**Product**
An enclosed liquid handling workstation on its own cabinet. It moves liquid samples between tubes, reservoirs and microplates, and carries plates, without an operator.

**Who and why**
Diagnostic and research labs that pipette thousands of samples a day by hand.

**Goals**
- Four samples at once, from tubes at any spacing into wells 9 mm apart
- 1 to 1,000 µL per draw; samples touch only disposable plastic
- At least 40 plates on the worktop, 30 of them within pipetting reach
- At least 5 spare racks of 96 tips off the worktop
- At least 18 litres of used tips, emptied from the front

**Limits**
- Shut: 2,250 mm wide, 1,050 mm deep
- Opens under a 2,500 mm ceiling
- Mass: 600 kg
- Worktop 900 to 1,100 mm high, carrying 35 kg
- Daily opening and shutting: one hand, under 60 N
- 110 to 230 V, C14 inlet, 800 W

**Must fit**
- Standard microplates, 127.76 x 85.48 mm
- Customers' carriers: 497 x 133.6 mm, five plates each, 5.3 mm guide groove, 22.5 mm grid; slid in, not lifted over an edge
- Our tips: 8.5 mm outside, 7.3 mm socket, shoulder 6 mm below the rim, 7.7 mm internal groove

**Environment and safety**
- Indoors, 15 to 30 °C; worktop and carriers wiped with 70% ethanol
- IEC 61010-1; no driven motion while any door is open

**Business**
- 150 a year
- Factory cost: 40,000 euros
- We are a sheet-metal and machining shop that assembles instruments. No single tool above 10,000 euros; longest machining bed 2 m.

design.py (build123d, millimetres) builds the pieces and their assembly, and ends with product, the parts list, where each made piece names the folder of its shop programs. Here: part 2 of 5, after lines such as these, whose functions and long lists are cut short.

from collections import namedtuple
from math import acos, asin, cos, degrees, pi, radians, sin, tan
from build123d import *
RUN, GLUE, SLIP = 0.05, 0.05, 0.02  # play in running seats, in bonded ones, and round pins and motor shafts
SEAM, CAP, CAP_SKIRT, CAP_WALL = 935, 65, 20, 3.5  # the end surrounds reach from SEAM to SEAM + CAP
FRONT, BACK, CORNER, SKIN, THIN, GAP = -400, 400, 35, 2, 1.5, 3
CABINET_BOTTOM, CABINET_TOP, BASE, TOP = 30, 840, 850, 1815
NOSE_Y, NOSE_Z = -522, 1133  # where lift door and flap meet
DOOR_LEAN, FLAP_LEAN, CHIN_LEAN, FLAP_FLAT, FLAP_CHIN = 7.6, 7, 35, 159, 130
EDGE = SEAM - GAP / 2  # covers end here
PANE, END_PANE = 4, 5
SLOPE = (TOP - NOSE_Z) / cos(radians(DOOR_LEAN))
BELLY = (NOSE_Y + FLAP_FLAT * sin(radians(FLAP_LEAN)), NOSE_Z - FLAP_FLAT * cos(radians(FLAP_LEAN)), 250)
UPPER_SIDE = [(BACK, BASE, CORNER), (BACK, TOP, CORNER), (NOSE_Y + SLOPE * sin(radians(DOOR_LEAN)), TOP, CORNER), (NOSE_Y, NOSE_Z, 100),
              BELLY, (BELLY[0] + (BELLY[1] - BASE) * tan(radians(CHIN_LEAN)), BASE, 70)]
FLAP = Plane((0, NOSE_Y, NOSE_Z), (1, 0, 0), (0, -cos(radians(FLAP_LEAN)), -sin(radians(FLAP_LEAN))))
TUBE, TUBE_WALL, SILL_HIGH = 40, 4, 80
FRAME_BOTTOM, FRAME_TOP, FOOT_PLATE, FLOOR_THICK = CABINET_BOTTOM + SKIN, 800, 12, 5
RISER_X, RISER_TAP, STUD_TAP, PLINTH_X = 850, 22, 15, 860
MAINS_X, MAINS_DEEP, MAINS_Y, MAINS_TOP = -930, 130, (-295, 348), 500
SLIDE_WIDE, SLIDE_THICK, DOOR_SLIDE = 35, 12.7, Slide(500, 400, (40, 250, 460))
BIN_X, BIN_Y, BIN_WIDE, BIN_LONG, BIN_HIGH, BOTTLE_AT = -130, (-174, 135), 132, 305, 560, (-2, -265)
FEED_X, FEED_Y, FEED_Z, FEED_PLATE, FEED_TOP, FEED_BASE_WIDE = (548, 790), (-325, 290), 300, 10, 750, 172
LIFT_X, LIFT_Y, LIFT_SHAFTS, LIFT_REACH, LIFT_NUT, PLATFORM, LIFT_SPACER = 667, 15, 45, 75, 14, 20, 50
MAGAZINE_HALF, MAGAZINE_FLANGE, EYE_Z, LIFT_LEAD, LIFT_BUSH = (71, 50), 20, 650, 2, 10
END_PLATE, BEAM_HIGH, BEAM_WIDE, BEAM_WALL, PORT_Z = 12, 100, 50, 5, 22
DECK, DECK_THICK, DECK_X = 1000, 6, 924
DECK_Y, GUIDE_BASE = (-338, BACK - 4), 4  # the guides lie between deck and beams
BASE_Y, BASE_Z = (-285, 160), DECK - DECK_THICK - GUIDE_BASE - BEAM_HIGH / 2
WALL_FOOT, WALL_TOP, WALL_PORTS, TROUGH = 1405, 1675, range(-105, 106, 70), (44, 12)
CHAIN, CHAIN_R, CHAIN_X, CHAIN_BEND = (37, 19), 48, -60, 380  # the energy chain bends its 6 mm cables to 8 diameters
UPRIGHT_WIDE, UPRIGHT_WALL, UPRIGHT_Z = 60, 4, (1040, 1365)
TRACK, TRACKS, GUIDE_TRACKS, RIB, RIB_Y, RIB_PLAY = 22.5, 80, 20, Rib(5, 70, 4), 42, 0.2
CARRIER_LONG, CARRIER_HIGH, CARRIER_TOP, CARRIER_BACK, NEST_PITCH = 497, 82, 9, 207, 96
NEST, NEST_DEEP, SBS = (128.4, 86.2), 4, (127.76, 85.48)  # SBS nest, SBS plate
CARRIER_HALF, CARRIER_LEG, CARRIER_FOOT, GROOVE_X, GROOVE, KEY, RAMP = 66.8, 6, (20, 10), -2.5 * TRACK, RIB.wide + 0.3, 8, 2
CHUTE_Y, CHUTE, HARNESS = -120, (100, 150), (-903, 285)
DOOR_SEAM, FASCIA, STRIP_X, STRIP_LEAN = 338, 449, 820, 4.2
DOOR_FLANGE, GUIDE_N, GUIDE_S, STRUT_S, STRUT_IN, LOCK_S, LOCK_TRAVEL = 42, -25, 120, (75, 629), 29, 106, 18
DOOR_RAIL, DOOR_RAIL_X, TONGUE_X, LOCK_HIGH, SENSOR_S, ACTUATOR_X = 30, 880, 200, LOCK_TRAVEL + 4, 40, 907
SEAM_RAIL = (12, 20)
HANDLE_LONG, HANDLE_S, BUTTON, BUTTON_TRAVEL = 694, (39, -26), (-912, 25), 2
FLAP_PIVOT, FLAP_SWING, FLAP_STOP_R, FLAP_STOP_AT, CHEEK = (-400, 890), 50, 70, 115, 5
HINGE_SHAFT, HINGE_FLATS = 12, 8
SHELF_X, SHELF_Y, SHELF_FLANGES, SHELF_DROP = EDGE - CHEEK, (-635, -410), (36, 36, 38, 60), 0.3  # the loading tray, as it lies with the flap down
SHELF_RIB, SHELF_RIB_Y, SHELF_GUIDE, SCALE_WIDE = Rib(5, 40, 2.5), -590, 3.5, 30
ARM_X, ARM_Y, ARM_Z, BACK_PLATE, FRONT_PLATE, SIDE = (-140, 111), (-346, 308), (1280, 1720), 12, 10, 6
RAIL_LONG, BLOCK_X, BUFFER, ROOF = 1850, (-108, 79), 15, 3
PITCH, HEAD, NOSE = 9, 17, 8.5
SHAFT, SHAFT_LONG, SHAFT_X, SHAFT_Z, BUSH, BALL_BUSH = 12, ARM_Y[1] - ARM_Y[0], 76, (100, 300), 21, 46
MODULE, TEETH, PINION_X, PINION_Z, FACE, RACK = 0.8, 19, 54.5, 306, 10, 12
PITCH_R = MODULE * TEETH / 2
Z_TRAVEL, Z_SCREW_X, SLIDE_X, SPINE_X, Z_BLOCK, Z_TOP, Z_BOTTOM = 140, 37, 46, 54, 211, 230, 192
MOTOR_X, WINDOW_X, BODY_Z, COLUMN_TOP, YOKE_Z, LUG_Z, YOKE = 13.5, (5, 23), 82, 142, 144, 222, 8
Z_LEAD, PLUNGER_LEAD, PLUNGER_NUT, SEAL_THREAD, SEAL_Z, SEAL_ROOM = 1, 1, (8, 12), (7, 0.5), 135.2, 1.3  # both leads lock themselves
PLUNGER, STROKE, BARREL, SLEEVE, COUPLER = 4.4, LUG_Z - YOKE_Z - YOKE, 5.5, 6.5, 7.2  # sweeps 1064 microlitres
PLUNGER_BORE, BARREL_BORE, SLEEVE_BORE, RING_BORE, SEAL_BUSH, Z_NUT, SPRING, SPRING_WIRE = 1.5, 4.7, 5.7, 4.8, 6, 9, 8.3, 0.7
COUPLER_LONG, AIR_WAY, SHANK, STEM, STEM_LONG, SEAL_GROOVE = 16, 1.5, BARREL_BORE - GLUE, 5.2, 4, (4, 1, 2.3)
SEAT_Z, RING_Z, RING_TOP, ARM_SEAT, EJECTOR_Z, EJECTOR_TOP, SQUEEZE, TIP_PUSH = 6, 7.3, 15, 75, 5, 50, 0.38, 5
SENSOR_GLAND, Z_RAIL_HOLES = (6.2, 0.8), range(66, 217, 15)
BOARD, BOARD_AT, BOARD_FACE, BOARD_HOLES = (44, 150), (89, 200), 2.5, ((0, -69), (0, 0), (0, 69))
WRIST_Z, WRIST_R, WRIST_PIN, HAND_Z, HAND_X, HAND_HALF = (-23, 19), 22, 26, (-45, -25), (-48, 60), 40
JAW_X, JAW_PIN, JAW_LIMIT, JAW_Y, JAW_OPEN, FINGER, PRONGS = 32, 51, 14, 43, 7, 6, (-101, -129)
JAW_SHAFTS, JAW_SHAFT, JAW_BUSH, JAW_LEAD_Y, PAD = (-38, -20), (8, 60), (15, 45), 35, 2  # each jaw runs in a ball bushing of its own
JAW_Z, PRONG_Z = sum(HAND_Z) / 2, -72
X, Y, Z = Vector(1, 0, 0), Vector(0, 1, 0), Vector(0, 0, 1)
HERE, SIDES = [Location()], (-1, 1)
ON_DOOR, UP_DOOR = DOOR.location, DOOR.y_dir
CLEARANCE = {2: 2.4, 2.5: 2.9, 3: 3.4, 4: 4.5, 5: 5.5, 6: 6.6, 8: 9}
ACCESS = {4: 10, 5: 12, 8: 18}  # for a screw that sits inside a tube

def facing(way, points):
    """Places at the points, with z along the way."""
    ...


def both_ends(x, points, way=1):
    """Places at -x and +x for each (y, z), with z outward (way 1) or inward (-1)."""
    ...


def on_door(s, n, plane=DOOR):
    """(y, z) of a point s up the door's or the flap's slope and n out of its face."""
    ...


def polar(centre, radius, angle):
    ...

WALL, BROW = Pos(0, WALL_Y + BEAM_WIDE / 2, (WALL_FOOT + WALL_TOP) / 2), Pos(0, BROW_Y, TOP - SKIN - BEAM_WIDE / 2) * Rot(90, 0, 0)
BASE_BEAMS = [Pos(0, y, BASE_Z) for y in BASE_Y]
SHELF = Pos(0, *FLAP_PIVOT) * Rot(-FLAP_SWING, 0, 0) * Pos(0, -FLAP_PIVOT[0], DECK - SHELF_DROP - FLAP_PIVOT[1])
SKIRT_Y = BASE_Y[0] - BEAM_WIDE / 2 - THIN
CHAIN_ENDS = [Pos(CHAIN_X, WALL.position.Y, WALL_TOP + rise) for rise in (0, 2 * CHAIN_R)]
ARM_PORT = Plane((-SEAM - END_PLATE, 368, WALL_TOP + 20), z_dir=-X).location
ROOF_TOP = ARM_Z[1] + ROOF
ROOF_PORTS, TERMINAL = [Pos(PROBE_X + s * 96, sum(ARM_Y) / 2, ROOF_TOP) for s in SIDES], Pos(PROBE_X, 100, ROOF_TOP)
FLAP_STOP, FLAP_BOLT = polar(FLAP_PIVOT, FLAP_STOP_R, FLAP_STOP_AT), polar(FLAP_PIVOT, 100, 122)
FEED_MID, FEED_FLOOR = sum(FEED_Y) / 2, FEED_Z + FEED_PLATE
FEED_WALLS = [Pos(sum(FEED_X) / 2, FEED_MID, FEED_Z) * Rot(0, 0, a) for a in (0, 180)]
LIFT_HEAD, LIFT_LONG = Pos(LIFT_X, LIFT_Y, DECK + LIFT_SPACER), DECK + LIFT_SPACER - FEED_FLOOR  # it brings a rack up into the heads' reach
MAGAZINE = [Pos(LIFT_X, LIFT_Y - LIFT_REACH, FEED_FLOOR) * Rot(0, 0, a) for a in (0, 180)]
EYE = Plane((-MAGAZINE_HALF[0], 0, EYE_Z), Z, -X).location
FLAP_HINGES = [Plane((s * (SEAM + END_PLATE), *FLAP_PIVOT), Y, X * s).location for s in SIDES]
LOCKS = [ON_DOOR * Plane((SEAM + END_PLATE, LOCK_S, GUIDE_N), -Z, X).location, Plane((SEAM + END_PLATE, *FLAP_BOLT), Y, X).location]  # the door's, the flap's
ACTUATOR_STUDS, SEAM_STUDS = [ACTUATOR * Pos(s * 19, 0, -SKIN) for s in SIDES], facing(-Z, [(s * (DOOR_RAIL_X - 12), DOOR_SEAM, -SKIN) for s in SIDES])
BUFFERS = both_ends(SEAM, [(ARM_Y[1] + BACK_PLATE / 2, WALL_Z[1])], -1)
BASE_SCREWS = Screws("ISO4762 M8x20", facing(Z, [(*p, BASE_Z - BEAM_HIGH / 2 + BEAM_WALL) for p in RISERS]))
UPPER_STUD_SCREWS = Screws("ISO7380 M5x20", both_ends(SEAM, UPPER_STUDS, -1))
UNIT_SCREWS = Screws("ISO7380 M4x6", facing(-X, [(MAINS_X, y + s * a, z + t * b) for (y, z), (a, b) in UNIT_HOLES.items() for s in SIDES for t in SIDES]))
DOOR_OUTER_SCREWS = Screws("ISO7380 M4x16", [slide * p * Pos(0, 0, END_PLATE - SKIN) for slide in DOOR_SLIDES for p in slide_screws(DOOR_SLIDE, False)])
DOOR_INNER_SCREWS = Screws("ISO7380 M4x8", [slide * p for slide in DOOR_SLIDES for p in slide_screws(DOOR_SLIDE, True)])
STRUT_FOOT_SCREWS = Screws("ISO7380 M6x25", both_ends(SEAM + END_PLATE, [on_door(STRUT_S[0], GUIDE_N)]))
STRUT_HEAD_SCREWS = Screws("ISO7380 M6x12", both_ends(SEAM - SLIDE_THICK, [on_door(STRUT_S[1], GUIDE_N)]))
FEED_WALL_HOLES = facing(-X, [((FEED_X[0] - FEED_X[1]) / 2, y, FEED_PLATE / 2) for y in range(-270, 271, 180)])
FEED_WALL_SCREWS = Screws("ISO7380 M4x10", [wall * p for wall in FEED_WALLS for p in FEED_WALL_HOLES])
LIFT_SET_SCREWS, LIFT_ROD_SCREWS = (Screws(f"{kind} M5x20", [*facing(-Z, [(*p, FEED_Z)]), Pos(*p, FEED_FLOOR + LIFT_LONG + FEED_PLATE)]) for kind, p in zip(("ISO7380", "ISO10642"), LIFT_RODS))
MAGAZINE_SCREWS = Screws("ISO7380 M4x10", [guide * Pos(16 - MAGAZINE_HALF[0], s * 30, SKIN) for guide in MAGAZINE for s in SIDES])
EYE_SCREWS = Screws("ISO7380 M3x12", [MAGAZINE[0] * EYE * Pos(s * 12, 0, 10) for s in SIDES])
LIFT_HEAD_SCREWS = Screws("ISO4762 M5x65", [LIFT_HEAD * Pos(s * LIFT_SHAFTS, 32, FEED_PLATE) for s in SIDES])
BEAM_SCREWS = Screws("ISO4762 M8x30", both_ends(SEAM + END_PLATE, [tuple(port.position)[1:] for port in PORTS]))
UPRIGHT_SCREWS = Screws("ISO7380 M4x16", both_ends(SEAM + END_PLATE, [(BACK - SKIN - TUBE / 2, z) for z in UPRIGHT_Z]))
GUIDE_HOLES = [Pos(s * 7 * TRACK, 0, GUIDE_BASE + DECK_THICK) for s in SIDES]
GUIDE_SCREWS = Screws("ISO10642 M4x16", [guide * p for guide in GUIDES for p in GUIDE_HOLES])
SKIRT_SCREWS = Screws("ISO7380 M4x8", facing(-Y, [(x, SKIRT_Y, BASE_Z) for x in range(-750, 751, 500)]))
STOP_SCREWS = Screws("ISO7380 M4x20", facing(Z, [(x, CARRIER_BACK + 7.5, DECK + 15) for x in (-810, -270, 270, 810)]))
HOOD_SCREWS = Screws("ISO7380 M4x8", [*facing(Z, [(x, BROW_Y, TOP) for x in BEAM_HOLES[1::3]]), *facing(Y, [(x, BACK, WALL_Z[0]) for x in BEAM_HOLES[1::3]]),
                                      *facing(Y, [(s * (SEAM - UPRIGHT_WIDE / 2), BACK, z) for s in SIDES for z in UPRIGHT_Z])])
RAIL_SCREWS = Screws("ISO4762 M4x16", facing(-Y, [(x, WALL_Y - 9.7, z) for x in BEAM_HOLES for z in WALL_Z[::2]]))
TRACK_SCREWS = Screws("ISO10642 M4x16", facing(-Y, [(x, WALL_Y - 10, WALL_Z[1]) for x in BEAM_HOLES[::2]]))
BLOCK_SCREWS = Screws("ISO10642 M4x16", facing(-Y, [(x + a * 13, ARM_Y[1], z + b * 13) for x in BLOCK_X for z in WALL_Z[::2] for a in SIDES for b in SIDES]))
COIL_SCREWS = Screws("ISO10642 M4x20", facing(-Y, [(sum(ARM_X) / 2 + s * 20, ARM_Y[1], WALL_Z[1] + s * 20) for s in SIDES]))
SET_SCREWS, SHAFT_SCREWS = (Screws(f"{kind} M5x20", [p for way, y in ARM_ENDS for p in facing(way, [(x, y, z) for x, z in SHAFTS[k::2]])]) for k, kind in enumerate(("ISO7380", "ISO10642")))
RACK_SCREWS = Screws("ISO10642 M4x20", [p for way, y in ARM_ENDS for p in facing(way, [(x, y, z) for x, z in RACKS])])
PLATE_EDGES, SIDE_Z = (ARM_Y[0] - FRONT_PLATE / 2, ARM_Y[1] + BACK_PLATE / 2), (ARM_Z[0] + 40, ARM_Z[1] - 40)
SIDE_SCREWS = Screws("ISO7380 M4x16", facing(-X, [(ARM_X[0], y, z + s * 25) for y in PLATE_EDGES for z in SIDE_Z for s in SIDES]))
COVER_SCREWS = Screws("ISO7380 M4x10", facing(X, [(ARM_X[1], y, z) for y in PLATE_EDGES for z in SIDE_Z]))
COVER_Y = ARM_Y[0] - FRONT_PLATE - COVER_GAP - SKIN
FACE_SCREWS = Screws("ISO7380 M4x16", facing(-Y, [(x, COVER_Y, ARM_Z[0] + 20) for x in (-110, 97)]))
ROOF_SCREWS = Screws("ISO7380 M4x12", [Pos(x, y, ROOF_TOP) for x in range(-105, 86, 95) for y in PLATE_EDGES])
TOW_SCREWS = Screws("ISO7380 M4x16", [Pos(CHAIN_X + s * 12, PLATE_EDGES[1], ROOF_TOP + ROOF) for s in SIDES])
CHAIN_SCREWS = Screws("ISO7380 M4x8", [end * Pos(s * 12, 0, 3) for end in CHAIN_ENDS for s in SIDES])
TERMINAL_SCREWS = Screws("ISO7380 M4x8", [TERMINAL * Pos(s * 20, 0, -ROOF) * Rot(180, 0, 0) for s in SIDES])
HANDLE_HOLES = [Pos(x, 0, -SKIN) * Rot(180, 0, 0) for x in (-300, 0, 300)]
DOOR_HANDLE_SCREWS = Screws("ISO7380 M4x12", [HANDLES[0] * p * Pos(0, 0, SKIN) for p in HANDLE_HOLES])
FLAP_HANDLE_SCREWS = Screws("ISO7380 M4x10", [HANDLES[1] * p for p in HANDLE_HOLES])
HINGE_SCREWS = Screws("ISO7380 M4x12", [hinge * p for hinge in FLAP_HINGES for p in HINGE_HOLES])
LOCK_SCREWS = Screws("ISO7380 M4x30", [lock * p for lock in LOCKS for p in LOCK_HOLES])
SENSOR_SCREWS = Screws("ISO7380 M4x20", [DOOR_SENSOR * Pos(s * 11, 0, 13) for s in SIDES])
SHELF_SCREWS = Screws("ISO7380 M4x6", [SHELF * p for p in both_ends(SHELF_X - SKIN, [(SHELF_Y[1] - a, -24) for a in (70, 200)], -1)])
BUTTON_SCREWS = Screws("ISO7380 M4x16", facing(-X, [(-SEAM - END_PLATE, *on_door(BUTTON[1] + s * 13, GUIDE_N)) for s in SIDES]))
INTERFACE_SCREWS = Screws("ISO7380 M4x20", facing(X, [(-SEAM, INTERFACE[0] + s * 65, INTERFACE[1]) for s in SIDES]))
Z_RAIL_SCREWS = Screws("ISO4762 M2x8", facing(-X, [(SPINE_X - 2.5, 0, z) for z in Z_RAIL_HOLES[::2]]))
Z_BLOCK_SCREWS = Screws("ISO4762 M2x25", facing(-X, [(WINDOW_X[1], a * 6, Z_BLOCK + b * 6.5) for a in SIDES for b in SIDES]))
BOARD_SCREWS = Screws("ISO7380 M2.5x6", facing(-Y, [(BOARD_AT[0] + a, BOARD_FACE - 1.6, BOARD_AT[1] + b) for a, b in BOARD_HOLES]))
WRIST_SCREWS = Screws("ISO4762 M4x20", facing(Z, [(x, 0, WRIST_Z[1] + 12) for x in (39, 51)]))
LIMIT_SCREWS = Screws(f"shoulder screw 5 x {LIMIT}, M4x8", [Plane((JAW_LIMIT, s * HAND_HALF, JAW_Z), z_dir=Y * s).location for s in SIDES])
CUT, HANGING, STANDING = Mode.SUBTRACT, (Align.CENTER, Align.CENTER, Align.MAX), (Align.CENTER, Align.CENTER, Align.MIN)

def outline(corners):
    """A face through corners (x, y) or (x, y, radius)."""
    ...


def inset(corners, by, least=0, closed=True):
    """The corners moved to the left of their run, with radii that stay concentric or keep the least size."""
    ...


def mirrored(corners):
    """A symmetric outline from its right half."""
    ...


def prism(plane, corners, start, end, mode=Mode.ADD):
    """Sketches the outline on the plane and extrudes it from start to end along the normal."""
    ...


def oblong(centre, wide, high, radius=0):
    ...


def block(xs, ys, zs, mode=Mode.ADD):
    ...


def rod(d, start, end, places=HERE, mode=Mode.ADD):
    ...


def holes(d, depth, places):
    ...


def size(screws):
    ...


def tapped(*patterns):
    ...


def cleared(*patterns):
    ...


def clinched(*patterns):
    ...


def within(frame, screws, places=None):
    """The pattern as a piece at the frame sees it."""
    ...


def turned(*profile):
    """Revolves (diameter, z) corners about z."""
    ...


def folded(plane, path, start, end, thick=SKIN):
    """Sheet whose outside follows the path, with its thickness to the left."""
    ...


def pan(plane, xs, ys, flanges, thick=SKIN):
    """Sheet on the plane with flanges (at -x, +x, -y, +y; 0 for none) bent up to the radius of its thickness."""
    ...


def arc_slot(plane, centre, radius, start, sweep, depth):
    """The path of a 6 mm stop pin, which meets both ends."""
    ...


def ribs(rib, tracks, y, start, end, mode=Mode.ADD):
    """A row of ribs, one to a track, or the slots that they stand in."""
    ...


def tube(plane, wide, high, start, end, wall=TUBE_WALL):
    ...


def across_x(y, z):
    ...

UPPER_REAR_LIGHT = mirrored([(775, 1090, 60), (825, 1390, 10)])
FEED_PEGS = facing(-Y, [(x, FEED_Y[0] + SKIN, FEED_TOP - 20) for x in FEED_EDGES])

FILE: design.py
def make_feed_wall():
    half, x = (FEED_Y[1] - FEED_Y[0]) / 2, (FEED_X[0] - FEED_X[1]) / 2
    with BuildPart() as wall:
        pan(Plane.YZ.offset(x), (-half, half), (-3, FEED_TOP - FEED_Z), (28, 28, 0, 0))
        for s in SIDES:
            block((x, 0), (s * (half - 8), s * half), (-3, FEED_PLATE + 1), CUT)
        block((x, 0), (-half, half), (-3, 0), CUT)
        cleared(within(None, FEED_WALL_SCREWS, FEED_WALL_HOLES))
        holes(4, SKIN, [place.inverse() * peg * Pos(0, 0, SKIN) for place, peg in zip(FEED_WALLS, FEED_PEGS)])
    return wall.part


FEED_PULLS = facing(-Y, [(x, FEED_Y[0] - 3 - THIN, z) for x, z in ((598, 400), (670, 372))])


def make_feed_front():
    with BuildPart() as front:
        prism(Plane.XZ, oblong((sum(FEED_X) / 2, (FEED_FLOOR + FEED_TOP) / 2), FEED_X[1] - FEED_X[0], FEED_TOP - FEED_FLOOR, 3), 3 - FEED_Y[0], 3 + THIN - FEED_Y[0])
        for pull in FEED_PULLS:
            prism(Plane(pull), oblong((0, 0), 36.5, 36.5, 1), -THIN, 0, CUT)
        rod(5.5, 0, 12, FEED_PEGS, CUT)
    return front.part


def make_magazine_guide():
    """One side of the shaft for a stack of racks: open to the front for loading, its top in the deck's opening"""
    x, y = MAGAZINE_HALF
    with BuildPart() as guide:
        pan(Plane.YZ.offset(-x), (-y, y), (0, DECK - 2 - FEED_FLOOR), (MAGAZINE_FLANGE, MAGAZINE_FLANGE, 26, 0))
        for s in SIDES:
            block((-x, 0), (s * (y - 2 * SKIN - 1), s * y), (0, FEED_TOP - FEED_FLOOR), CUT)
        holes(8, SKIN, [EYE])
        cleared(within(MAGAZINE[0], MAGAZINE_SCREWS))
        tapped(within(MAGAZINE[0], EYE_SCREWS))
    return guide.part


def make_lift_head():
    with BuildPart() as head:
        prism(Plane.XY, oblong((0, 15), 2 * LIFT_SHAFTS + 24, 54, 5), 0, FEED_PLATE)
        cleared(*(within(LIFT_HEAD, screws) for screws in (LIFT_ROD_SCREWS, LIFT_SET_SCREWS, LIFT_HEAD_SCREWS)))
        rod(LIFT_BUSH + GLUE, 0, FEED_PLATE, mode=CUT)
    return head.part


def nest(y, top):
    """SBS nest with relieved corners, a lead-in, and a window in its floor."""
    prism(Plane.XY, oblong((0, y), *NEST, 3), top - NEST_DEEP, top, CUT)
    rod(8, top - NEST_DEEP, top, [Pos(a * (NEST[0] / 2 - 2.5), y + b * (NEST[1] / 2 - 2.5)) for a in SIDES for b in SIDES], CUT)
    with BuildSketch(Plane.XY.offset(top)) as mouth:
        add(outline(oblong((0, y), NEST[0] + 2, NEST[1] + 2, 4)))
    extrude(mouth.sketch, -1, taper=45, mode=CUT)
    prism(Plane.XY, oblong((0, y), 104, 64, 10), top - PLATFORM, top, CUT)


def make_platform():
    with BuildPart() as platform:
        prism(Plane.XY, [(-68, -LIFT_REACH - 47, 5), (68, -LIFT_REACH - 47, 5), (68, 14, 5), (-68, 14, 5)], 0, PLATFORM)
        nest(-LIFT_REACH, PLATFORM)
        for s in SIDES:  # the magazine's rear flanges pass here
            prism(Plane.XY, oblong((s * MAGAZINE_HALF[0], MAGAZINE_HALF[1] + 1 - LIFT_REACH), 2 * MAGAZINE_FLANGE + 4, 8, 3.5), 0, PLATFORM, CUT)
        rod(BUSH + GLUE, 0, PLATFORM, [Pos(s * LIFT_SHAFTS, 0) for s in SIDES], CUT)
        rod(LIFT_NUT + GLUE, 0, PLATFORM, mode=CUT)
    return platform.part


def make_sleeve(outer, bore, long):
    """A bush, nut or length of tube, standing on z = 0."""
    with BuildPart() as sleeve:
        rod(outer, 0, long)
        rod(bore, 0, long, mode=CUT)
    return sleeve.part


# ---- Upper frame and deck
def beam_section(high=BEAM_HIGH, ports=(-PORT_Z, PORT_Z)):
    """A hollow extrusion with a web and a screw port at each of these heights."""
    with BuildSketch() as section:
        RectangleRounded(BEAM_WIDE, high, 3)
        RectangleRounded(BEAM_WIDE - 2 * BEAM_WALL, high - 2 * BEAM_WALL, 2, mode=CUT)
        with Locations(*((0, z) for z in ports)):
            Rectangle(BEAM_WIDE - BEAM_WALL, 4)
            Circle(8)
            Circle(3.4, mode=CUT)
    return section.sketch


def x_beam_section(stock=0):
    """With a trough on top for the energy chain, and stock for milling on the face."""
    high = WALL_TOP - WALL_FOOT
    with BuildSketch() as section:
        add(beam_section(high, WALL_PORTS))
        add(outline(oblong((0, (high + TROUGH[1] - BEAM_WALL + 1) / 2), BEAM_WIDE, TROUGH[1] + BEAM_WALL - 1)))
        add(outline(oblong((0, high / 2 + TROUGH[1]), TROUGH[0], 2 * TROUGH[1], 1)), mode=CUT)
        add(outline(oblong(((BEAM_WALL - 2 - BEAM_WIDE - stock) / 2, TROUGH[1] / 2), BEAM_WALL - 2 + stock, high + TROUGH[1])))
    return section.sketch


def beam_blank(section, ports=(-PORT_Z, PORT_Z)):
    extrude(Plane.YZ * section, SEAM, both=True)
    holes(8, 24, both_ends(SEAM, [(0, z) for z in ports]))


def make_beam():
    with BuildPart() as beam:
        beam_blank(beam_section())
        tapped(within(BROW, HOOD_SCREWS))
    return beam.part


def make_x_beam():
    """Both rails and the magnet track sit on its one milled face, so the magnets' pull stays within it."""
    with BuildPart() as beam:
        beam_blank(x_beam_section(), WALL_PORTS)
        tapped(*(within(WALL, screws) for screws in (RAIL_SCREWS, TRACK_SCREWS, HOOD_SCREWS, CHAIN_SCREWS)))
    return beam.part


def make_base_beam():
    with BuildPart() as beam:
        beam_blank(beam_section())
        tapped(within(BASE_BEAMS[0], GUIDE_SCREWS), within(BASE_BEAMS[0], SKIRT_SCREWS))
        cleared(within(BASE_BEAMS[0], BASE_SCREWS))
        holes(ACCESS[8], BEAM_HIGH - BEAM_WALL - 10, [Pos(s * RISER_X, 0, BEAM_HIGH / 2) for s in SIDES])
    return beam.part


def make_deck_skirt():
    """Keeps a hand that comes in under the flap from the space below the deck"""
    with BuildPart() as skirt:
        block((-DECK_X, DECK_X), (SKIRT_Y, SKIRT_Y + THIN), (FRAME_TOP + GAP, BASE_Z + BEAM_HIGH / 2 - 2))
        cleared(SKIRT_SCREWS)
    return skirt.part


def make_end_plate(side):
    window = [(300, DECK, 30), (300, 1745, 30), (*on_door(610, -62), 30), (*on_door(0, -62), 30), (-440, DECK, 30)]
    with BuildPart() as plate:
        prism(Plane.YZ, inset(UPPER_SIDE, 10), side * SEAM, side * (SEAM + END_PLATE))
        prism(Plane.YZ, window, side * SEAM, side * (SEAM + END_PLATE), CUT)
        cleared(BEAM_SCREWS, UPRIGHT_SCREWS, UPPER_STUD_SCREWS, DOOR_OUTER_SCREWS, STRUT_FOOT_SCREWS, BUTTON_SCREWS, INTERFACE_SCREWS)
        for d, places in ((4, HINGE_SCREWS.places + LOCK_SCREWS.places + SENSOR_SCREWS.places), (HINGE_SHAFT + 1, FLAP_HINGES), (CLEARANCE[8], LOCKS), (6, BUFFERS),
                          (5, both_ends(SEAM, [FLAP_STOP], -1)), (28, [ARM_PORT])):
            holes(d, 40, places)
    return plate.part


def make_upright():
    half, frame = (WALL_FOOT - DECK) / 2, UPRIGHTS[1]
    with BuildPart() as upright:
        tube(Plane.XY, UPRIGHT_WIDE, TUBE, -half, half, UPRIGHT_WALL)
        tapped(within(frame, UPRIGHT_SCREWS), within(frame, HOOD_SCREWS))
    return upright.part


UPRIGHTS = [Pos(s * (SEAM - UPRIGHT_WIDE / 2), BACK - SKIN - TUBE / 2, sum(UPRIGHT_Z) / 2) * Rot(0, 90 - 90 * s, 0) for s in SIDES]


def make_deck():
    with BuildPart() as deck:
        prism(Plane.XY, oblong((0, sum(DECK_Y) / 2), 2 * DECK_X, DECK_Y[1] - DECK_Y[0], 5), DECK - DECK_THICK, DECK)
        for opening in (oblong((BIN_X, CHUTE_Y), CHUTE[0] + 1, CHUTE[1] + 1, 2 * SKIN), oblong((LIFT_X, LIFT_Y - 54), 144, 144, 5)):
            prism(Plane.XY, opening, DECK - DECK_THICK, DECK, CUT)
        holes(28, DECK_THICK, [Pos(*HARNESS, DECK)])
        for y in (BASE_Y[0] + RIB_Y, BASE_Y[1] - RIB_Y):
            ribs(RIB, TRACKS, y, DECK - DECK_THICK, DECK, CUT)
        cleared(GUIDE_SCREWS)
        tapped(STOP_SCREWS, LIFT_HEAD_SCREWS)
    return deck.part


def make_track_guide():
    """Clamped flat between deck and beam; its ribs stand up through the deck's slots, which keep their pitch."""
    with BuildPart() as guide:
        prism(Plane.XY, oblong((0, 30), GUIDE_TRACKS * TRACK - 1, 100), 0, GUIDE_BASE)
        ribs(RIB, GUIDE_TRACKS, RIB_Y, GUIDE_BASE, GUIDE_BASE + DECK_THICK + RIB.proud)
        holes(CLEARANCE[5], GUIDE_BASE + DECK_THICK, GUIDE_HOLES)
    return guide.part


def make_carrier_stop():
    with BuildPart() as stop:
        block((-TRACKS * TRACK / 2, TRACKS * TRACK / 2), (CARRIER_BACK, CARRIER_BACK + 15), (DECK, DECK + 15))
        cleared(STOP_SCREWS)
    return stop.part


TICKS = [((k - TRACKS / 2) * TRACK, 16 if k % 5 == 0 else 10) for k in range(TRACKS + 1)]


def make_scale():
    with BuildPart() as strip:
        Box((TRACKS + 1) * TRACK, SCALE_WIDE, THIN, align=STANDING)
        for long in {long for _, long in TICKS}:
            with Locations(*[(x, 0, THIN) for x, each in TICKS if each == long]):
                Box(0.2, long, 0.3, align=HANGING, mode=CUT)
    return strip.part


LEG_IN, FOOT_IN, UNDER = CARRIER_HALF - CARRIER_LEG, CARRIER_FOOT[0] - CARRIER_HALF, CARRIER_HIGH - CARRIER_TOP
CARRIER_SECTION = [(LEG_IN, 0), (CARRIER_HALF, 0), (CARRIER_HALF, CARRIER_HIGH), (-CARRIER_HALF, CARRIER_HIGH), (-CARRIER_HALF, 0), (FOOT_IN, 0),
                   (FOOT_IN, CARRIER_FOOT[1]), (-LEG_IN, CARRIER_FOOT[1]), (-LEG_IN, UNDER), (LEG_IN, UNDER)]
NESTS = [k * NEST_PITCH for k in range(-2, 3)]
CARRIER_MAGNETS = facing(Y, [(s * (CARRIER_HALF - CARRIER_LEG / 2), CARRIER_LONG / 2, 10) for s in SIDES])  # hold it against the stop
# The groove takes one rib and has a flared mouth; its front end clears only the tray's low ribs, so it goes in one way round
GROOVES = {depth: [(GROOVE_X + x, *rest) for x, *rest in mirrored([(GROOVE / 2, front - CARRIER_LONG / 2, 2.5), (GROOVE / 2, CARRIER_LONG / 2 - 15), (4, CARRIER_LONG / 2), (4, CARRIER_LONG / 2 + 8)])]
           for depth, front in ((SHELF_RIB.proud + 0.5, -8), (RIB.proud + 1, KEY))}


def make_carrier():
    """Six tracks wide, for five plates; its grooved foot is too wide to stand between two ribs."""
    with BuildPart() as carrier:
        prism(Plane.XZ, CARRIER_SECTION, -CARRIER_LONG / 2, CARRIER_LONG / 2)
        chamfer(carrier.edges().filter_by(Axis.X).group_by(Axis.Z)[0], RAMP)
        for y in NESTS:
            nest(y, CARRIER_HIGH)
        block((-30, 30), (-CARRIER_LONG, CARRIER_LONG), (CARRIER_HIGH - NEST_DEEP, CARRIER_HIGH), CUT)
        for depth, corners in GROOVES.items():
            prism(Plane.XY, corners, 0, depth, CUT)
        holes(4 + GLUE, 3, CARRIER_MAGNETS)
    return carrier.part


def make_chute():
    with BuildPart() as chute:
        tube(Plane.XY, *CHUTE, -240, 3, SKIN)
    return chute.part


def make_chute_collar():
    with BuildPart() as collar:
        prism(Plane.XY, oblong((0, 0), CHUTE[0] + 20, CHUTE[1] + 20, 14), 0, 3)
        prism(Plane.XY, oblong((0, 0), CHUTE[0] + 0.3, CHUTE[1] + 0.3, 2 * SKIN), 0, 3, CUT)
    return collar.part


def make_hood():
    with BuildPart() as hood:
        folded(Plane.YZ, [(BACK - 70, BASE), (BACK, BASE, CORNER), (BACK, TOP, CORNER), (UPPER_SIDE[2][0] + DOOR_FLANGE + GAP, TOP)], -EDGE, EDGE)
        prism(Plane.XZ, UPPER_REAR_LIGHT, -BACK, SKIN - BACK, CUT)
        cleared(HOOD_SCREWS)
    return hood.part


# ---- Lift door (drawn on its own plane) and flap
def strip_x(s):
    return STRIP_X + s * tan(radians(STRIP_LEAN))


def door_skin(corners):
    """The part of the door's outer sheet, curled at the top, that lies in the outline."""
    with BuildPart() as skin:
        folded(Plane.YZ, [(*polar((SLOPE, 0), DOOR_FLANGE, DOOR_LEAN - 90),), (SLOPE, 0, CORNER), (0, 0)], -SEAM, SEAM)
        prism(Plane.XY, corners, -60, 1, Mode.INTERSECT)
    return skin.part


def make_fascia():
    return door_skin(mirrored([(strip_x(s) - 1, s) for s in (FASCIA, 700)]))


def make_upper_strip(side):
    return door_skin([(side * x, s) for x, s in ((strip_x(DOOR_SEAM), DOOR_SEAM + 1), (EDGE, DOOR_SEAM + 1), (EDGE, 700), (strip_x(700), 700))])


BUTTON_NOTCH = oblong((BUTTON[0] - 20, BUTTON[1] - 20), 90, 90, 10)

def make_lower_strip(side):
    with BuildPart() as strip:
        prism(Plane.XY, [(side * x, s) for x, s in ((strip_x(0), GAP / 2), (EDGE, GAP / 2), (EDGE, DOOR_SEAM - 1), (strip_x(DOOR_SEAM), DOOR_SEAM - 1))], -SKIN, 0)
        prism(Plane.XY, BUTTON_NOTCH, -SKIN, 0, CUT)
    return strip.part


def make_door_frame():
    half, top = SEAM - SLIDE_THICK, STRUT_S[1] + 12
    with BuildPart() as frame:
        pan(Plane((0, 0, -SKIN), -X, -Z), (-half, half), (GAP / 2, top), (DOOR_FLANGE - SKIN, DOOR_FLANGE - SKIN, 0, 0))
        for s in SIDES:
            block((s * (half - 8), s * half), (0, LOCK_S - 14), (0, -DOOR_FLANGE), CUT)
        prism(Plane.XY, mirrored([(360, 100, 10), (372, 75, 10), (792, 75, 25), (832, 425, 12)]), -2 * SKIN, 0, CUT)
        prism(Plane.XY, BUTTON_NOTCH, -2 * SKIN, 0, CUT)
        cleared(*(within(ON_DOOR, screws) for screws in (DOOR_INNER_SCREWS, STRUT_HEAD_SCREWS, DOOR_HANDLE_SCREWS)))
        holes(11, 40, [ON_DOOR.inverse() * LOCKS[0]])
        rod(4, 0, SKIN, ACTUATOR_STUDS + SEAM_STUDS, CUT)
    return frame.part


def make_door_rail():
    """Stiffens the frame's lower edge behind the handle."""
    screws = within(ON_DOOR, DOOR_HANDLE_SCREWS)
    with BuildPart() as rail:
        tube(across_x(HANDLE_S[0], -2 * SKIN - DOOR_RAIL / 2), DOOR_RAIL, DOOR_RAIL, -DOOR_RAIL_X, DOOR_RAIL_X, SKIN)
        cleared(screws)
        rod(ACCESS[4], SKIN, DOOR_RAIL, screws.places, CUT)
    return rail.part


def make_seam_rail():
    """Carries the edges of both panes where they meet."""
    with BuildPart() as rail:
        prism(Plane.XY, oblong((0, DOOR_SEAM), 2 * DOOR_RAIL_X, SEAM_RAIL[0]), -2 * SKIN - PANE - SEAM_RAIL[1], -2 * SKIN - PANE)
        rod(CLEARANCE[4], 0, 30, SEAM_STUDS, CUT)
    return rail.part


def make_front_pane(start, end):
    with BuildPart() as pane:
        prism(Plane.XY, oblong((0, (start + end) / 2), 2 * DOOR_RAIL_X, end - start, 2), -2 * SKIN - PANE, -2 * SKIN)
        rod(7, 0, 30, SEAM_STUDS, CUT)
    return pane.part


def make_lower_front_pane():
    return make_front_pane(55, DOOR_SEAM - 1)


def make_upper_front_pane():
    return make_front_pane(DOOR_SEAM + 1, FASCIA + 10)


HANDLE_SECTION = mirrored([(5, 0), (5, 14, 2), (17.5, 14, 2), (17.5, 20, 3)])


def make_handle():
    with BuildPart() as handle:
        prism(Plane.YZ, HANDLE_SECTION, -HANDLE_LONG / 2, HANDLE_LONG / 2)
        tapped(within(None, FLAP_HANDLE_SCREWS, HANDLE_HOLES))
    return handle.part


APRON_PATH = [polar((NOSE_Y, NOSE_Z), GAP / 2, FLAP_LEAN - 90), BELLY, polar(BELLY, FLAP_CHIN, CHIN_LEAN - 90)]


def make_apron():
    with BuildPart() as apron:
        folded(Plane.YZ, APRON_PATH, -EDGE, EDGE)
        prism(FLAP, mirrored([(STRIP_X - 8, -79, 60), (STRIP_X, 0)]), -SKIN, 0, CUT)
    return apron.part


def make_flap_rail():
    with BuildPart() as rail:
        prism(FLAP, oblong((0, -49), 1720, 95, 2), -2 * SKIN, -SKIN)
        cleared(FLAP_HANDLE_SCREWS)
    return rail.part


def make_flap_tongue():
    """Stands behind the shut door's lip, so that the door holds the middle of the flap."""
    foot = [on_door(s, n, FLAP) for s, n in ((-70, -10), (-70, -2 * SKIN), (-4, -2 * SKIN))]
    with BuildPart() as tongue:
        prism(Plane.YZ, [*foot, on_door(2, -6), (*on_door(18, -8), 2), (*on_door(18, -20), 3)], -CHEEK / 2, CHEEK / 2)
    return tongue.part


def make_cheek():
    """It stands before the flap lock's bolt unless the flap is shut."""
    inside = inset(APRON_PATH, SKIN, closed=False)
    with BuildPart() as cheek:
        prism(Plane.YZ, [*inside, (-382, 872, 8), (-350, 995, 10), (-458, 1124, 5)], -CHEEK / 2, CHEEK / 2)
        rod(9.5, -CHEEK, CHEEK, facing(X, [(0, *FLAP_BOLT)]), CUT)
        tapped(within(Pos(SHELF_X + CHEEK / 2, 0), SHELF_SCREWS))
        arc_slot(Plane.YZ.offset(-CHEEK), FLAP_PIVOT, FLAP_STOP_R, FLAP_STOP_AT, -FLAP_SWING, 2 * CHEEK)
        with BuildSketch(Plane.YZ.shift_origin((0, *FLAP_PIVOT))):  # takes the torque hinge's flatted shaft
            Circle(HINGE_SHAFT / 2 + GLUE)
            Rectangle(HINGE_FLATS + 2 * GLUE, 2 * HINGE_SHAFT, mode=Mode.INTERSECT)
        extrude(amount=CHEEK, both=True, mode=CUT)
    return cheek.part


def make_loading_tray():
    """Level with the deck when the flap is down; shut, it closes the work space from below."""
    with BuildPart() as tray:
        pan(Plane((0, 0, 0), -X, -Z), (-SHELF_X, SHELF_X), SHELF_Y, SHELF_FLANGES)
        ribs(SHELF_RIB, TRACKS, SHELF_RIB_Y, -SKIN, 0, CUT)
        cleared(within(SHELF, SHELF_SCREWS))
    return tray.part


def make_tray_guide():
    """The tray's ribs, which stand up through its slots instead of being embossed"""
    with BuildPart() as guide:
        Box(GUIDE_TRACKS * TRACK - 1, SHELF_RIB.long + 4, SHELF_GUIDE, align=HANGING)
        ribs(SHELF_RIB, GUIDE_TRACKS, 0, 0, SKIN + SHELF_RIB.proud)
    return guide.part


def make_button_bracket():
    with BuildPart() as bracket:
        pan(Plane((0, 0, 0), -X, -Z), (-BUTTON[0] - 23, SEAM), (BUTTON[1] - 23, BUTTON[1] + 23), (0, 36, 0, 0))
        prism(Plane.XY, [(BUTTON[0] + a, BUTTON[1] + b, r) for a, b, r in ((-30, -30, 0), (23, -30, 0), (23, 23, 8), (-30, 23, 0))], -40, 0, Mode.INTERSECT)
        holes(16.2, SKIN, [Pos(*BUTTON)])
        clinched(within(ON_DOOR, BUTTON_SCREWS))
    return bracket.part


# ---- Arm
ARM_INSIDE = (ARM_X[0] + SIDE, ARM_X[1] - SKIN)


def make_back_plate():
    with BuildPart() as plate:
        block(ARM_INSIDE, (ARM_Y[1], ARM_Y[1] + BACK_PLATE), ARM_Z)
        cleared(BLOCK_SCREWS, COIL_SCREWS, SHAFT_SCREWS, SET_SCREWS, RACK_SCREWS)
        tapped(SIDE_SCREWS, COVER_SCREWS, ROOF_SCREWS, TOW_SCREWS)
    return plate.part


def make_front_plate():
    with BuildPart() as plate:
        block(ARM_INSIDE, (ARM_Y[0] - FRONT_PLATE, ARM_Y[0]), ARM_Z)
        for z in (1420, 1640):
            prism(Plane.XZ, oblong((sum(ARM_INSIDE) / 2, z), 180, 110, 20), -ARM_Y[0], FRONT_PLATE - ARM_Y[0], CUT)
        cleared(SHAFT_SCREWS, SET_SCREWS, RACK_SCREWS)
        tapped(SIDE_SCREWS, COVER_SCREWS, ROOF_SCREWS, FACE_SCREWS)
    return plate.part


def make_arm_side():
    with BuildPart() as side:
        block((ARM_X[0], ARM_INSIDE[0]), (ARM_Y[0] - FRONT_PLATE, ARM_Y[1] + BACK_PLATE), (-40, 40))
        cleared(within(Pos(0, 0, SIDE_Z[0]), SIDE_SCREWS))
    return side.part


def make_arm_roof():
    """The shear web that keeps the arm square as it is driven"""
    with BuildPart() as roof:
        prism(Plane.XY, oblong((sum(ARM_X) / 2, sum(PLATE_EDGES) / 2), ARM_X[1] - ARM_X[0], PLATE_EDGES[1] - PLATE_EDGES[0] + 15, 3), ARM_Z[1], ROOF_TOP)
        holes(14, ROOF, ROOF_PORTS)
        cleared(ROOF_SCREWS, TOW_SCREWS, TERMINAL_SCREWS)
    return roof.part


def make_tow_bracket():
    """Takes the energy chain along with the arm"""
    _, y, z = CHAIN_ENDS[1].position
    web = PLATE_EDGES[1] + 16
    with BuildPart() as bracket:
        folded(Plane.YZ, [(web - 26, ROOF_TOP), (web, ROOF_TOP, 2 * ROOF), (web, z - ROOF, ROOF), (y + 15, z - ROOF)], CHAIN_X - 22, CHAIN_X + 22, ROOF)
        cleared(TOW_SCREWS)
        tapped(CHAIN_SCREWS)
    return bracket.part


def make_arm_cover():
    with BuildPart() as cover:
        folded(Plane.XY, [(ARM_X[0] + 18, COVER_Y), (ARM_X[1], COVER_Y, 2 * SKIN), (ARM_X[1], ARM_Y[1] + BACK_PLATE)], ARM_Z[0] + 10, ARM_Z[1])
        cleared(COVER_SCREWS, FACE_SCREWS)
    return cover.part


def make_badge():
    with BuildPart() as badge:
        prism(Plane.XZ, oblong((0, 0), 130, 150, 4), 0, 3)
    return badge.part


RACK_GAPS = range(-129, 130)


def make_rack():
    """Along y, its teeth toward +x, with a gap at the middle."""
    line, step, flank = RACK / 2 - MODULE, pi * MODULE, tan(radians(20)) * MODULE
    teeth = [(x, k * step + y) for k in RACK_GAPS for x, y in ((line + MODULE, -step / 4 - flank), (line - 1.25 * MODULE, -step / 4 + 1.25 * flank),
                                                              (line - 1.25 * MODULE, step / 4 - 1.25 * flank), (line + MODULE, step / 4 + flank))]
    half = SHAFT_LONG / 2
    with BuildPart() as rack:
        prism(Plane.XY, [(-RACK / 2, -half), (RACK / 2, -half), *teeth, (RACK / 2, half), (-RACK / 2, half)], -RACK / 2, RACK / 2)
        holes(4, 13, [Plane((0, s * half, 0), z_dir=Y * s).location for s in SIDES])
    return rack.part


BACKLASH, HUB, FLAT = 0.15, (10, 6), 0.5
PINION_GRUB, HAND_GRUB = Plane((5 - FLAT, 0, -HUB[1] / 2), z_dir=X).location, Plane((0, 11 - FLAT, JAW_Z), z_dir=Y).location


def make_pinion():
    base, tip, root = PITCH_R * cos(radians(20)), PITCH_R + MODULE, PITCH_R - 1.25 * MODULE
    involute = lambda r: tan(acos(base / r)) - acos(base / r)
    half = lambda r: degrees((pi * MODULE / 2 - BACKLASH) / (2 * PITCH_R) + involute(PITCH_R) - involute(max(r, base)))
    radii = [base + (tip - base) * k / 4 for k in range(5)]
    with BuildPart() as pinion:
        with BuildSketch():
            with BuildLine():
                for a in (360 * k / TEETH for k in range(TEETH)):
                    for s in SIDES:
                        Line(*(polar((0, 0), r, a + s * half(base)) for r in (root, base)))
                        Spline(*(polar((0, 0), r, a + s * half(r)) for r in radii))
                    CenterArc((0, 0), tip, a - half(tip), 2 * half(tip))
                    CenterArc((0, 0), root, a + half(base), 360 / TEETH - 2 * half(base))
            make_face()
        extrude(amount=FACE - 2)
        rod(HUB[0], -HUB[1], 0)
        rod(4 + SLIP, -HUB[1], FACE, mode=CUT)
        rod(3, -3, 1, [PINION_GRUB], CUT)
    return pinion.part


# ---- Heads
def head_plate(corners, mode=Mode.ADD):
    prism(Plane.XZ, corners, -HEAD / 2, HEAD / 2, mode)


Z_MOTOR, Y_MOTOR = Pos(Z_SCREW_X, 0, Z_TOP + 12), Pos(PINION_X, 0, PINION_Z + 22)
PLUNGER_MOTOR, SQUEEZE_MOTOR = Pos(MOTOR_X, 0, Z_TOP), Pos(MOTOR_X, 0, BODY_Z + 8)
BUSH_SEATS = facing(Y, [(SHAFT_X, 0, z) for z in SHAFT_Z])


def make_carriage():
    foot, lug, edge, (bx, bz) = Z_BOTTOM - Z_TRAVEL, Y_MOTOR.position.Z, SHAFT_X + 13, BOARD_AT
    with BuildPart() as carriage:
        head_plate([(42, foot - 8), (edge, foot - 8, 4), (edge, bz - 78, 3), (104, bz - 78, 4), (104, bz + 78, 4), (edge, bz + 78, 3), (edge, lug, 4), (46, lug), (46, lug - 10),
                    (63.5, lug - 10, 3), (63.5, Z_TOP + 12, 3), (29, Z_TOP + 12), (29, Z_TOP), (SPINE_X, Z_TOP, 3), (SPINE_X, foot, 3), (42, foot)])
        prism(Plane.XZ, oblong((bx + 7, bz), BOARD[0] + 16, BOARD[1] + 10, 4), -BOARD_FACE - 2, HEAD, CUT)
        rod(7, -5, -1.6, BOARD_SCREWS.places)
        rod(BUSH + GLUE, -HEAD, HEAD, BUSH_SEATS, CUT)
        holes(10, 12, [Z_MOTOR, Y_MOTOR])
        tapped(Z_RAIL_SCREWS, BOARD_SCREWS)
    return carriage.part


def slide_holes():
    """What the channel's body and the gripper's bracket have in common: the nut's seat and the guide block's screws."""
    with Locations((Z_SCREW_X, 0, Z_TOP - 10)):
        Cylinder((Z_NUT + GLUE) / 2, 10, align=STANDING, mode=CUT)
        Cone(0, (Z_NUT + GLUE) / 2, 0.3 * Z_NUT, align=HANGING, mode=CUT)
    holes(6.6, Z_TOP - Z_BOTTOM, [Pos(Z_SCREW_X, 0, Z_TOP)])
    cleared(Z_BLOCK_SCREWS)


SLIDE_BLOCK = [(30, Z_BOTTOM, 3), (SLIDE_X, Z_BOTTOM), (SLIDE_X, Z_TOP)]


def make_channel_body():
    foot = SQUEEZE_MOTOR.position.Z
    with BuildPart() as body:
        head_plate([(-NOSE / 2, BODY_Z), (30, BODY_Z, 3), *SLIDE_BLOCK, (5.5, Z_TOP), (5.5, LUG_Z), (WINDOW_X[1], LUG_Z, 2.5), (WINDOW_X[1], foot, 2.5),
                    (WINDOW_X[0], foot, 2.5), (WINDOW_X[0], COLUMN_TOP), (-NOSE / 2, COLUMN_TOP)])
        for s in SIDES:
            block((-NOSE, WINDOW_X[0]), (s * NOSE / 2, s * HEAD), (0, Z_TOP), CUT)
        block((MOTOR_X + 5, WINDOW_X[1]), (-HEAD, -5.2), (LUG_Z - 3, Z_TOP), CUT)  # for the squeeze motor's lead
        holes(10, 8, [PLUNGER_MOTOR, SQUEEZE_MOTOR])
        for d, start, end in ((BARREL + GLUE, BODY_Z, BODY_Z + 20), (4.8, BODY_Z, COLUMN_TOP), (SEAL_BUSH + GLUE, SEAL_Z, COLUMN_TOP), (SEAL_THREAD[0], COLUMN_TOP - 4.5, COLUMN_TOP)):
            rod(d, start, end, mode=CUT)
        slide_holes()
    return body.part


def make_coupler():
    with BuildPart() as coupler:
        turned((AIR_WAY, 0), (STEM - 0.6, 0), (STEM, 0.3), (STEM, STEM_LONG), (COUPLER - 0.6, STEM_LONG), (COUPLER, STEM_LONG + 0.3), (COUPLER, SEAT_Z), (SHANK, SEAT_Z),
               (SHANK, COUPLER_LONG - 0.3), (SHANK - 0.6, COUPLER_LONG), (AIR_WAY, COUPLER_LONG))
        rod(COUPLER, *SEAL_GROOVE[1:], mode=CUT)
        add(make_sleeve(SEAL_GROOVE[0], AIR_WAY, STEM_LONG))
    return coupler.part


def make_squeeze_ring():
    with BuildPart() as ring:
        turned((RING_BORE, RING_Z), (COUPLER, RING_Z), (COUPLER, RING_TOP), (SLEEVE_BORE, RING_TOP), (SLEEVE_BORE, RING_Z + 1), (RING_BORE, RING_Z + 1))
    return ring.part


def make_ejector():
    with BuildPart() as ejector:
        turned((COUPLER + 0.1, EJECTOR_Z), (NOSE, EJECTOR_Z), (NOSE, EJECTOR_TOP), (SLEEVE + 0.1, EJECTOR_TOP), (SLEEVE + 0.1, RING_TOP), (COUPLER + 0.1, RING_TOP))
    return ejector.part


def make_link(high, seat, deep, through):
    """Joins what stands on the probe's axis to a motor's 4 mm screw."""
    with BuildPart() as link:
        prism(Plane.XY, oblong(((MOTOR_X + 1) / 2, 0), MOTOR_X + NOSE + 1, NOSE, 3), 0, high)
        rod(seat, 0, deep, mode=CUT)
        rod(through, 0, high, mode=CUT)
        rod(4, 0, high, [Pos(MOTOR_X, 0)], CUT)
    return link.part


def make_yoke():
    with BuildPart() as yoke:
        add(make_link(YOKE, PLUNGER + GLUE, 5, 3.2))
        holes(*SENSOR_GLAND, [Pos(0, 0, YOKE)])
        rod(PLUNGER_NUT[0] + 4, 0, YOKE, [Pos(MOTOR_X, 0)])
        rod(PLUNGER_NUT[0] + GLUE, 0, YOKE, [Pos(MOTOR_X, 0)], CUT)
    return yoke.part


def make_squeeze_arm():
    return make_link(6, SLEEVE + GLUE, 5, SLEEVE_BORE)


BARREL_Z, PLUNGER_Z = 9.5, 24


def make_barrel():
    return make_sleeve(BARREL, BARREL_BORE, BODY_Z + 20 - BARREL_Z)


def make_squeeze_sleeve():
    return make_sleeve(SLEEVE, SLEEVE_BORE, ARM_SEAT + 5 - RING_TOP)


def make_ejector_spring():
    return make_sleeve(SPRING, SPRING - 2 * SPRING_WIRE, ARM_SEAT - EJECTOR_TOP)


SEAL_NOSE, SEAL_RELIEF, SEAL_HEAD, SEAL_FLATS = SEAL_Z + SEAL_ROOM, (6.2, 1), 8.4, 7


def make_seal_bush():
    """Guides the plunger and shuts the seal's groove; it unscrews when the seal is changed."""
    (d, _), bore, relief = SEAL_THREAD, PLUNGER + RUN, COLUMN_TOP - SEAL_RELIEF[1]
    with BuildPart() as bush:
        turned((bore, SEAL_NOSE), (SEAL_BUSH, SEAL_NOSE), (SEAL_BUSH, SEAL_NOSE + 2), (d - 0.6, SEAL_NOSE + 2), (d, SEAL_NOSE + 2.3), (d, relief),
               (SEAL_RELIEF[0], relief), (SEAL_RELIEF[0], COLUMN_TOP), (SEAL_HEAD, COLUMN_TOP), (SEAL_HEAD, YOKE_Z), (bore, YOKE_Z))
        for s in SIDES:
            block((s * SEAL_FLATS / 2, s * SEAL_HEAD), (-SEAL_HEAD, SEAL_HEAD), (COLUMN_TOP, YOKE_Z), CUT)
    return bush.part


PLUNGER_LONG = YOKE_Z + 5 - PLUNGER_Z
PLUNGER_SIDE = [(PLUNGER - 0.6, 0), (PLUNGER, 1), (PLUNGER, PLUNGER_LONG)]  # with a lead-in for the seal


def make_plunger():
    """Bored, so that the sensor on its top reads the pressure in the tip."""
    with BuildPart() as plunger:
        turned(*PLUNGER_SIDE, (PLUNGER_BORE, PLUNGER_LONG), (PLUNGER_BORE, 0))
        holes(3, 8, [Pos(0, 0, PLUNGER_LONG)])
    return plunger.part


def make_gripper_bracket():
    foot = WRIST_Z[1]
    with BuildPart() as bracket:
        head_plate([(14, foot), (58, foot), (58, foot + 12), (30, foot + 12, 3), *SLIDE_BLOCK, (WINDOW_X[1], Z_TOP), (WINDOW_X[1], Z_BOTTOM, 6), (14, Z_BOTTOM - 20, 6)])
        slide_holes()
        cleared(WRIST_SCREWS)
    return bracket.part


WRIST_MOTOR = Pos(0, 0, WRIST_Z[0] + 8)


def make_wrist():
    with BuildPart() as wrist:
        prism(Plane.XY, [(-WRIST_R, -WRIST_R, WRIST_R - 0.5), (60, -WRIST_R, 4), (60, WRIST_R, 4), (-WRIST_R, WRIST_R, WRIST_R - 0.5)], *WRIST_Z)
        rod(24, WRIST_MOTOR.position.Z, WRIST_Z[1], mode=CUT)
        holes(12, 8, [WRIST_MOTOR])
        tapped(WRIST_SCREWS)
    return wrist.part


def jaw_axis(x):
    return facing(Y, [(x, 0, JAW_Z)])


def jaw_places(xs, y):
    """One place for each jaw, with z outward."""
    return [Plane((x, s * y, JAW_Z), z_dir=Y * s).location for s, x in zip(SIDES, xs)]


def make_hand():
    with BuildPart() as hand:
        prism(Plane.XY, oblong((sum(HAND_X) / 2, 0), HAND_X[1] - HAND_X[0], 2 * HAND_HALF, 3), *HAND_Z)
        rod(6 + SLIP, *HAND_Z, mode=CUT)
        rod(4, -9, 3, [HAND_GRUB], CUT)
        rod(CLEARANCE[4], 3, HAND_HALF, [HAND_GRUB], CUT)
        rod(5 + SLIP, *HAND_Z, [Pos(0, -WRIST_PIN)], CUT)
        rod(16 + GLUE, -HAND_HALF, HAND_HALF, jaw_axis(JAW_X), CUT)
        rod(CLEARANCE[4], HAND_Z[0], JAW_Z, [Pos(JAW_X, JAW_LEAD_Y)], CUT)  # for the jaw motor's lead
        holes(JAW_BUSH[0] + GLUE, 2 * HAND_HALF, jaw_places(JAW_SHAFTS, HAND_HALF))
        holes(5 + 2 * RUN, 36, jaw_places([JAW_PIN] * 2, HAND_HALF))
        tapped(LIMIT_SCREWS)
    return hand.part


def make_finger():
    low, high, (near, far) = *HAND_Z, PRONGS
    with BuildPart() as finger:
        prism(Plane.XZ, [(HAND_X[1], low, 3), (HAND_X[1], high, 3), (HAND_X[0], high, 10), (HAND_X[0] - 20, high - 10, 10), (far - 4, high - 10, 6), (far - 4, PRONG_Z, 2), (far + 4, PRONG_Z, 2),
                         (far + 4, low - 6, 4), (near - 4, low - 6, 4), (near - 4, PRONG_Z, 2), (near + 4, PRONG_Z, 2), (near + 4, low, 4)], -FINGER / 2, FINGER / 2)
        for d, x in ((8 + GLUE, JAW_X), (CLEARANCE[5], JAW_LIMIT), (CLEARANCE[4], 0), (5 + SLIP, JAW_PIN), *((JAW_SHAFT[0] + SLIP, x) for x in JAW_SHAFTS)):
            rod(d, -FINGER, FINGER, jaw_axis(x), CUT)
    return finger.part


def make_board():
    with BuildPart() as board:
        prism(Plane.XY, oblong((0, 0), *BOARD, 2), 0, 1.6)
        rod(2.7, 0, 1.6, [Pos(*p) for p in BOARD_HOLES], CUT)
    return board.part


def make_screw(screws):
    d, length = size(screws)
    with BuildPart() as screw:
        if "10642" in screws.code:
            turned((0, 0), (2.24 * d, 0), (d, -0.62 * d), (d, -length), (0, -length))
        elif "7380" in screws.code:
            head = min(1.9 * d, 10.5)
            turned((0, 0.55 * d), (0.8 * d, 0.55 * d), (0.85 * head, 0.27 * d), (head, 0.08 * d), (head, 0), (d, 0), (d, -length), (0, -length))
        else:
            head = {2: 3.8, 4: 7, 5: 8.5, 8: 13}[d]
            turned((0, d), (head, d), (head, 0), (d, 0), (d, -length), (0, -length))
        top = screw.part.bounding_box().max.Z
        prism(Plane.XY, [polar((0, 0), 0.37 * d, a) for a in range(0, 360, 60)], top - 0.4 * d, top, CUT)
    return screw.part


def make_round(*steps):
    """A solid of (diameter, from, to) steps along z; a negative diameter is a hollow."""
    with BuildPart() as part:
        for d, start, end in steps:
            rod(abs(d), start, end, mode=Mode.ADD if d > 0 else CUT)
    return part.part


def make_shoulder_screw(long, d=6, thread=(5, 5)):
    return make_round((d + 4, long, long + 0.75 * d), (d, 0, long), (thread[0], -thread[1], 0))


def make_cable_bush(hole, wall):
    return make_round((hole + 4, 0, 2), (hole, -wall, 0), (hole + 1, -wall - 2, -wall), (4 - hole, -wall - 2, 2))


def make_nut(flats, d, high):
    with BuildPart() as nut:
        prism(Plane.XY, [polar((0, 0), flats / 3**0.5, a) for a in range(0, 360, 60)], 0, high)
        rod(d, 0, high, mode=CUT)
    return nut.part


def make_o_ring(bore, cord):
    with BuildPart() as ring:
        Torus((bore + cord) / 2, cord / 2)
    return ring.part


def make_spring(spring):
    return make_sleeve(spring.outer, spring.outer - 2 * spring.wire, spring.fitted)


def make_unit(xs, ys, zs, *patterns):
    """A boxed unit with tapped holes for its screws."""
    with BuildPart() as unit:
        block(xs, ys, zs)
        for screws in patterns:
            d, length = size(screws)
            holes(d, length + 1, screws.places)
    return unit.part


def make_mains_unit(at, wide, high, deep):
    return make_unit((MAINS_X + SKIN, MAINS_X + SKIN + deep), (at[0] - wide / 2, at[0] + wide / 2), (at[1] - high / 2, at[1] + high / 2), UNIT_SCREWS)
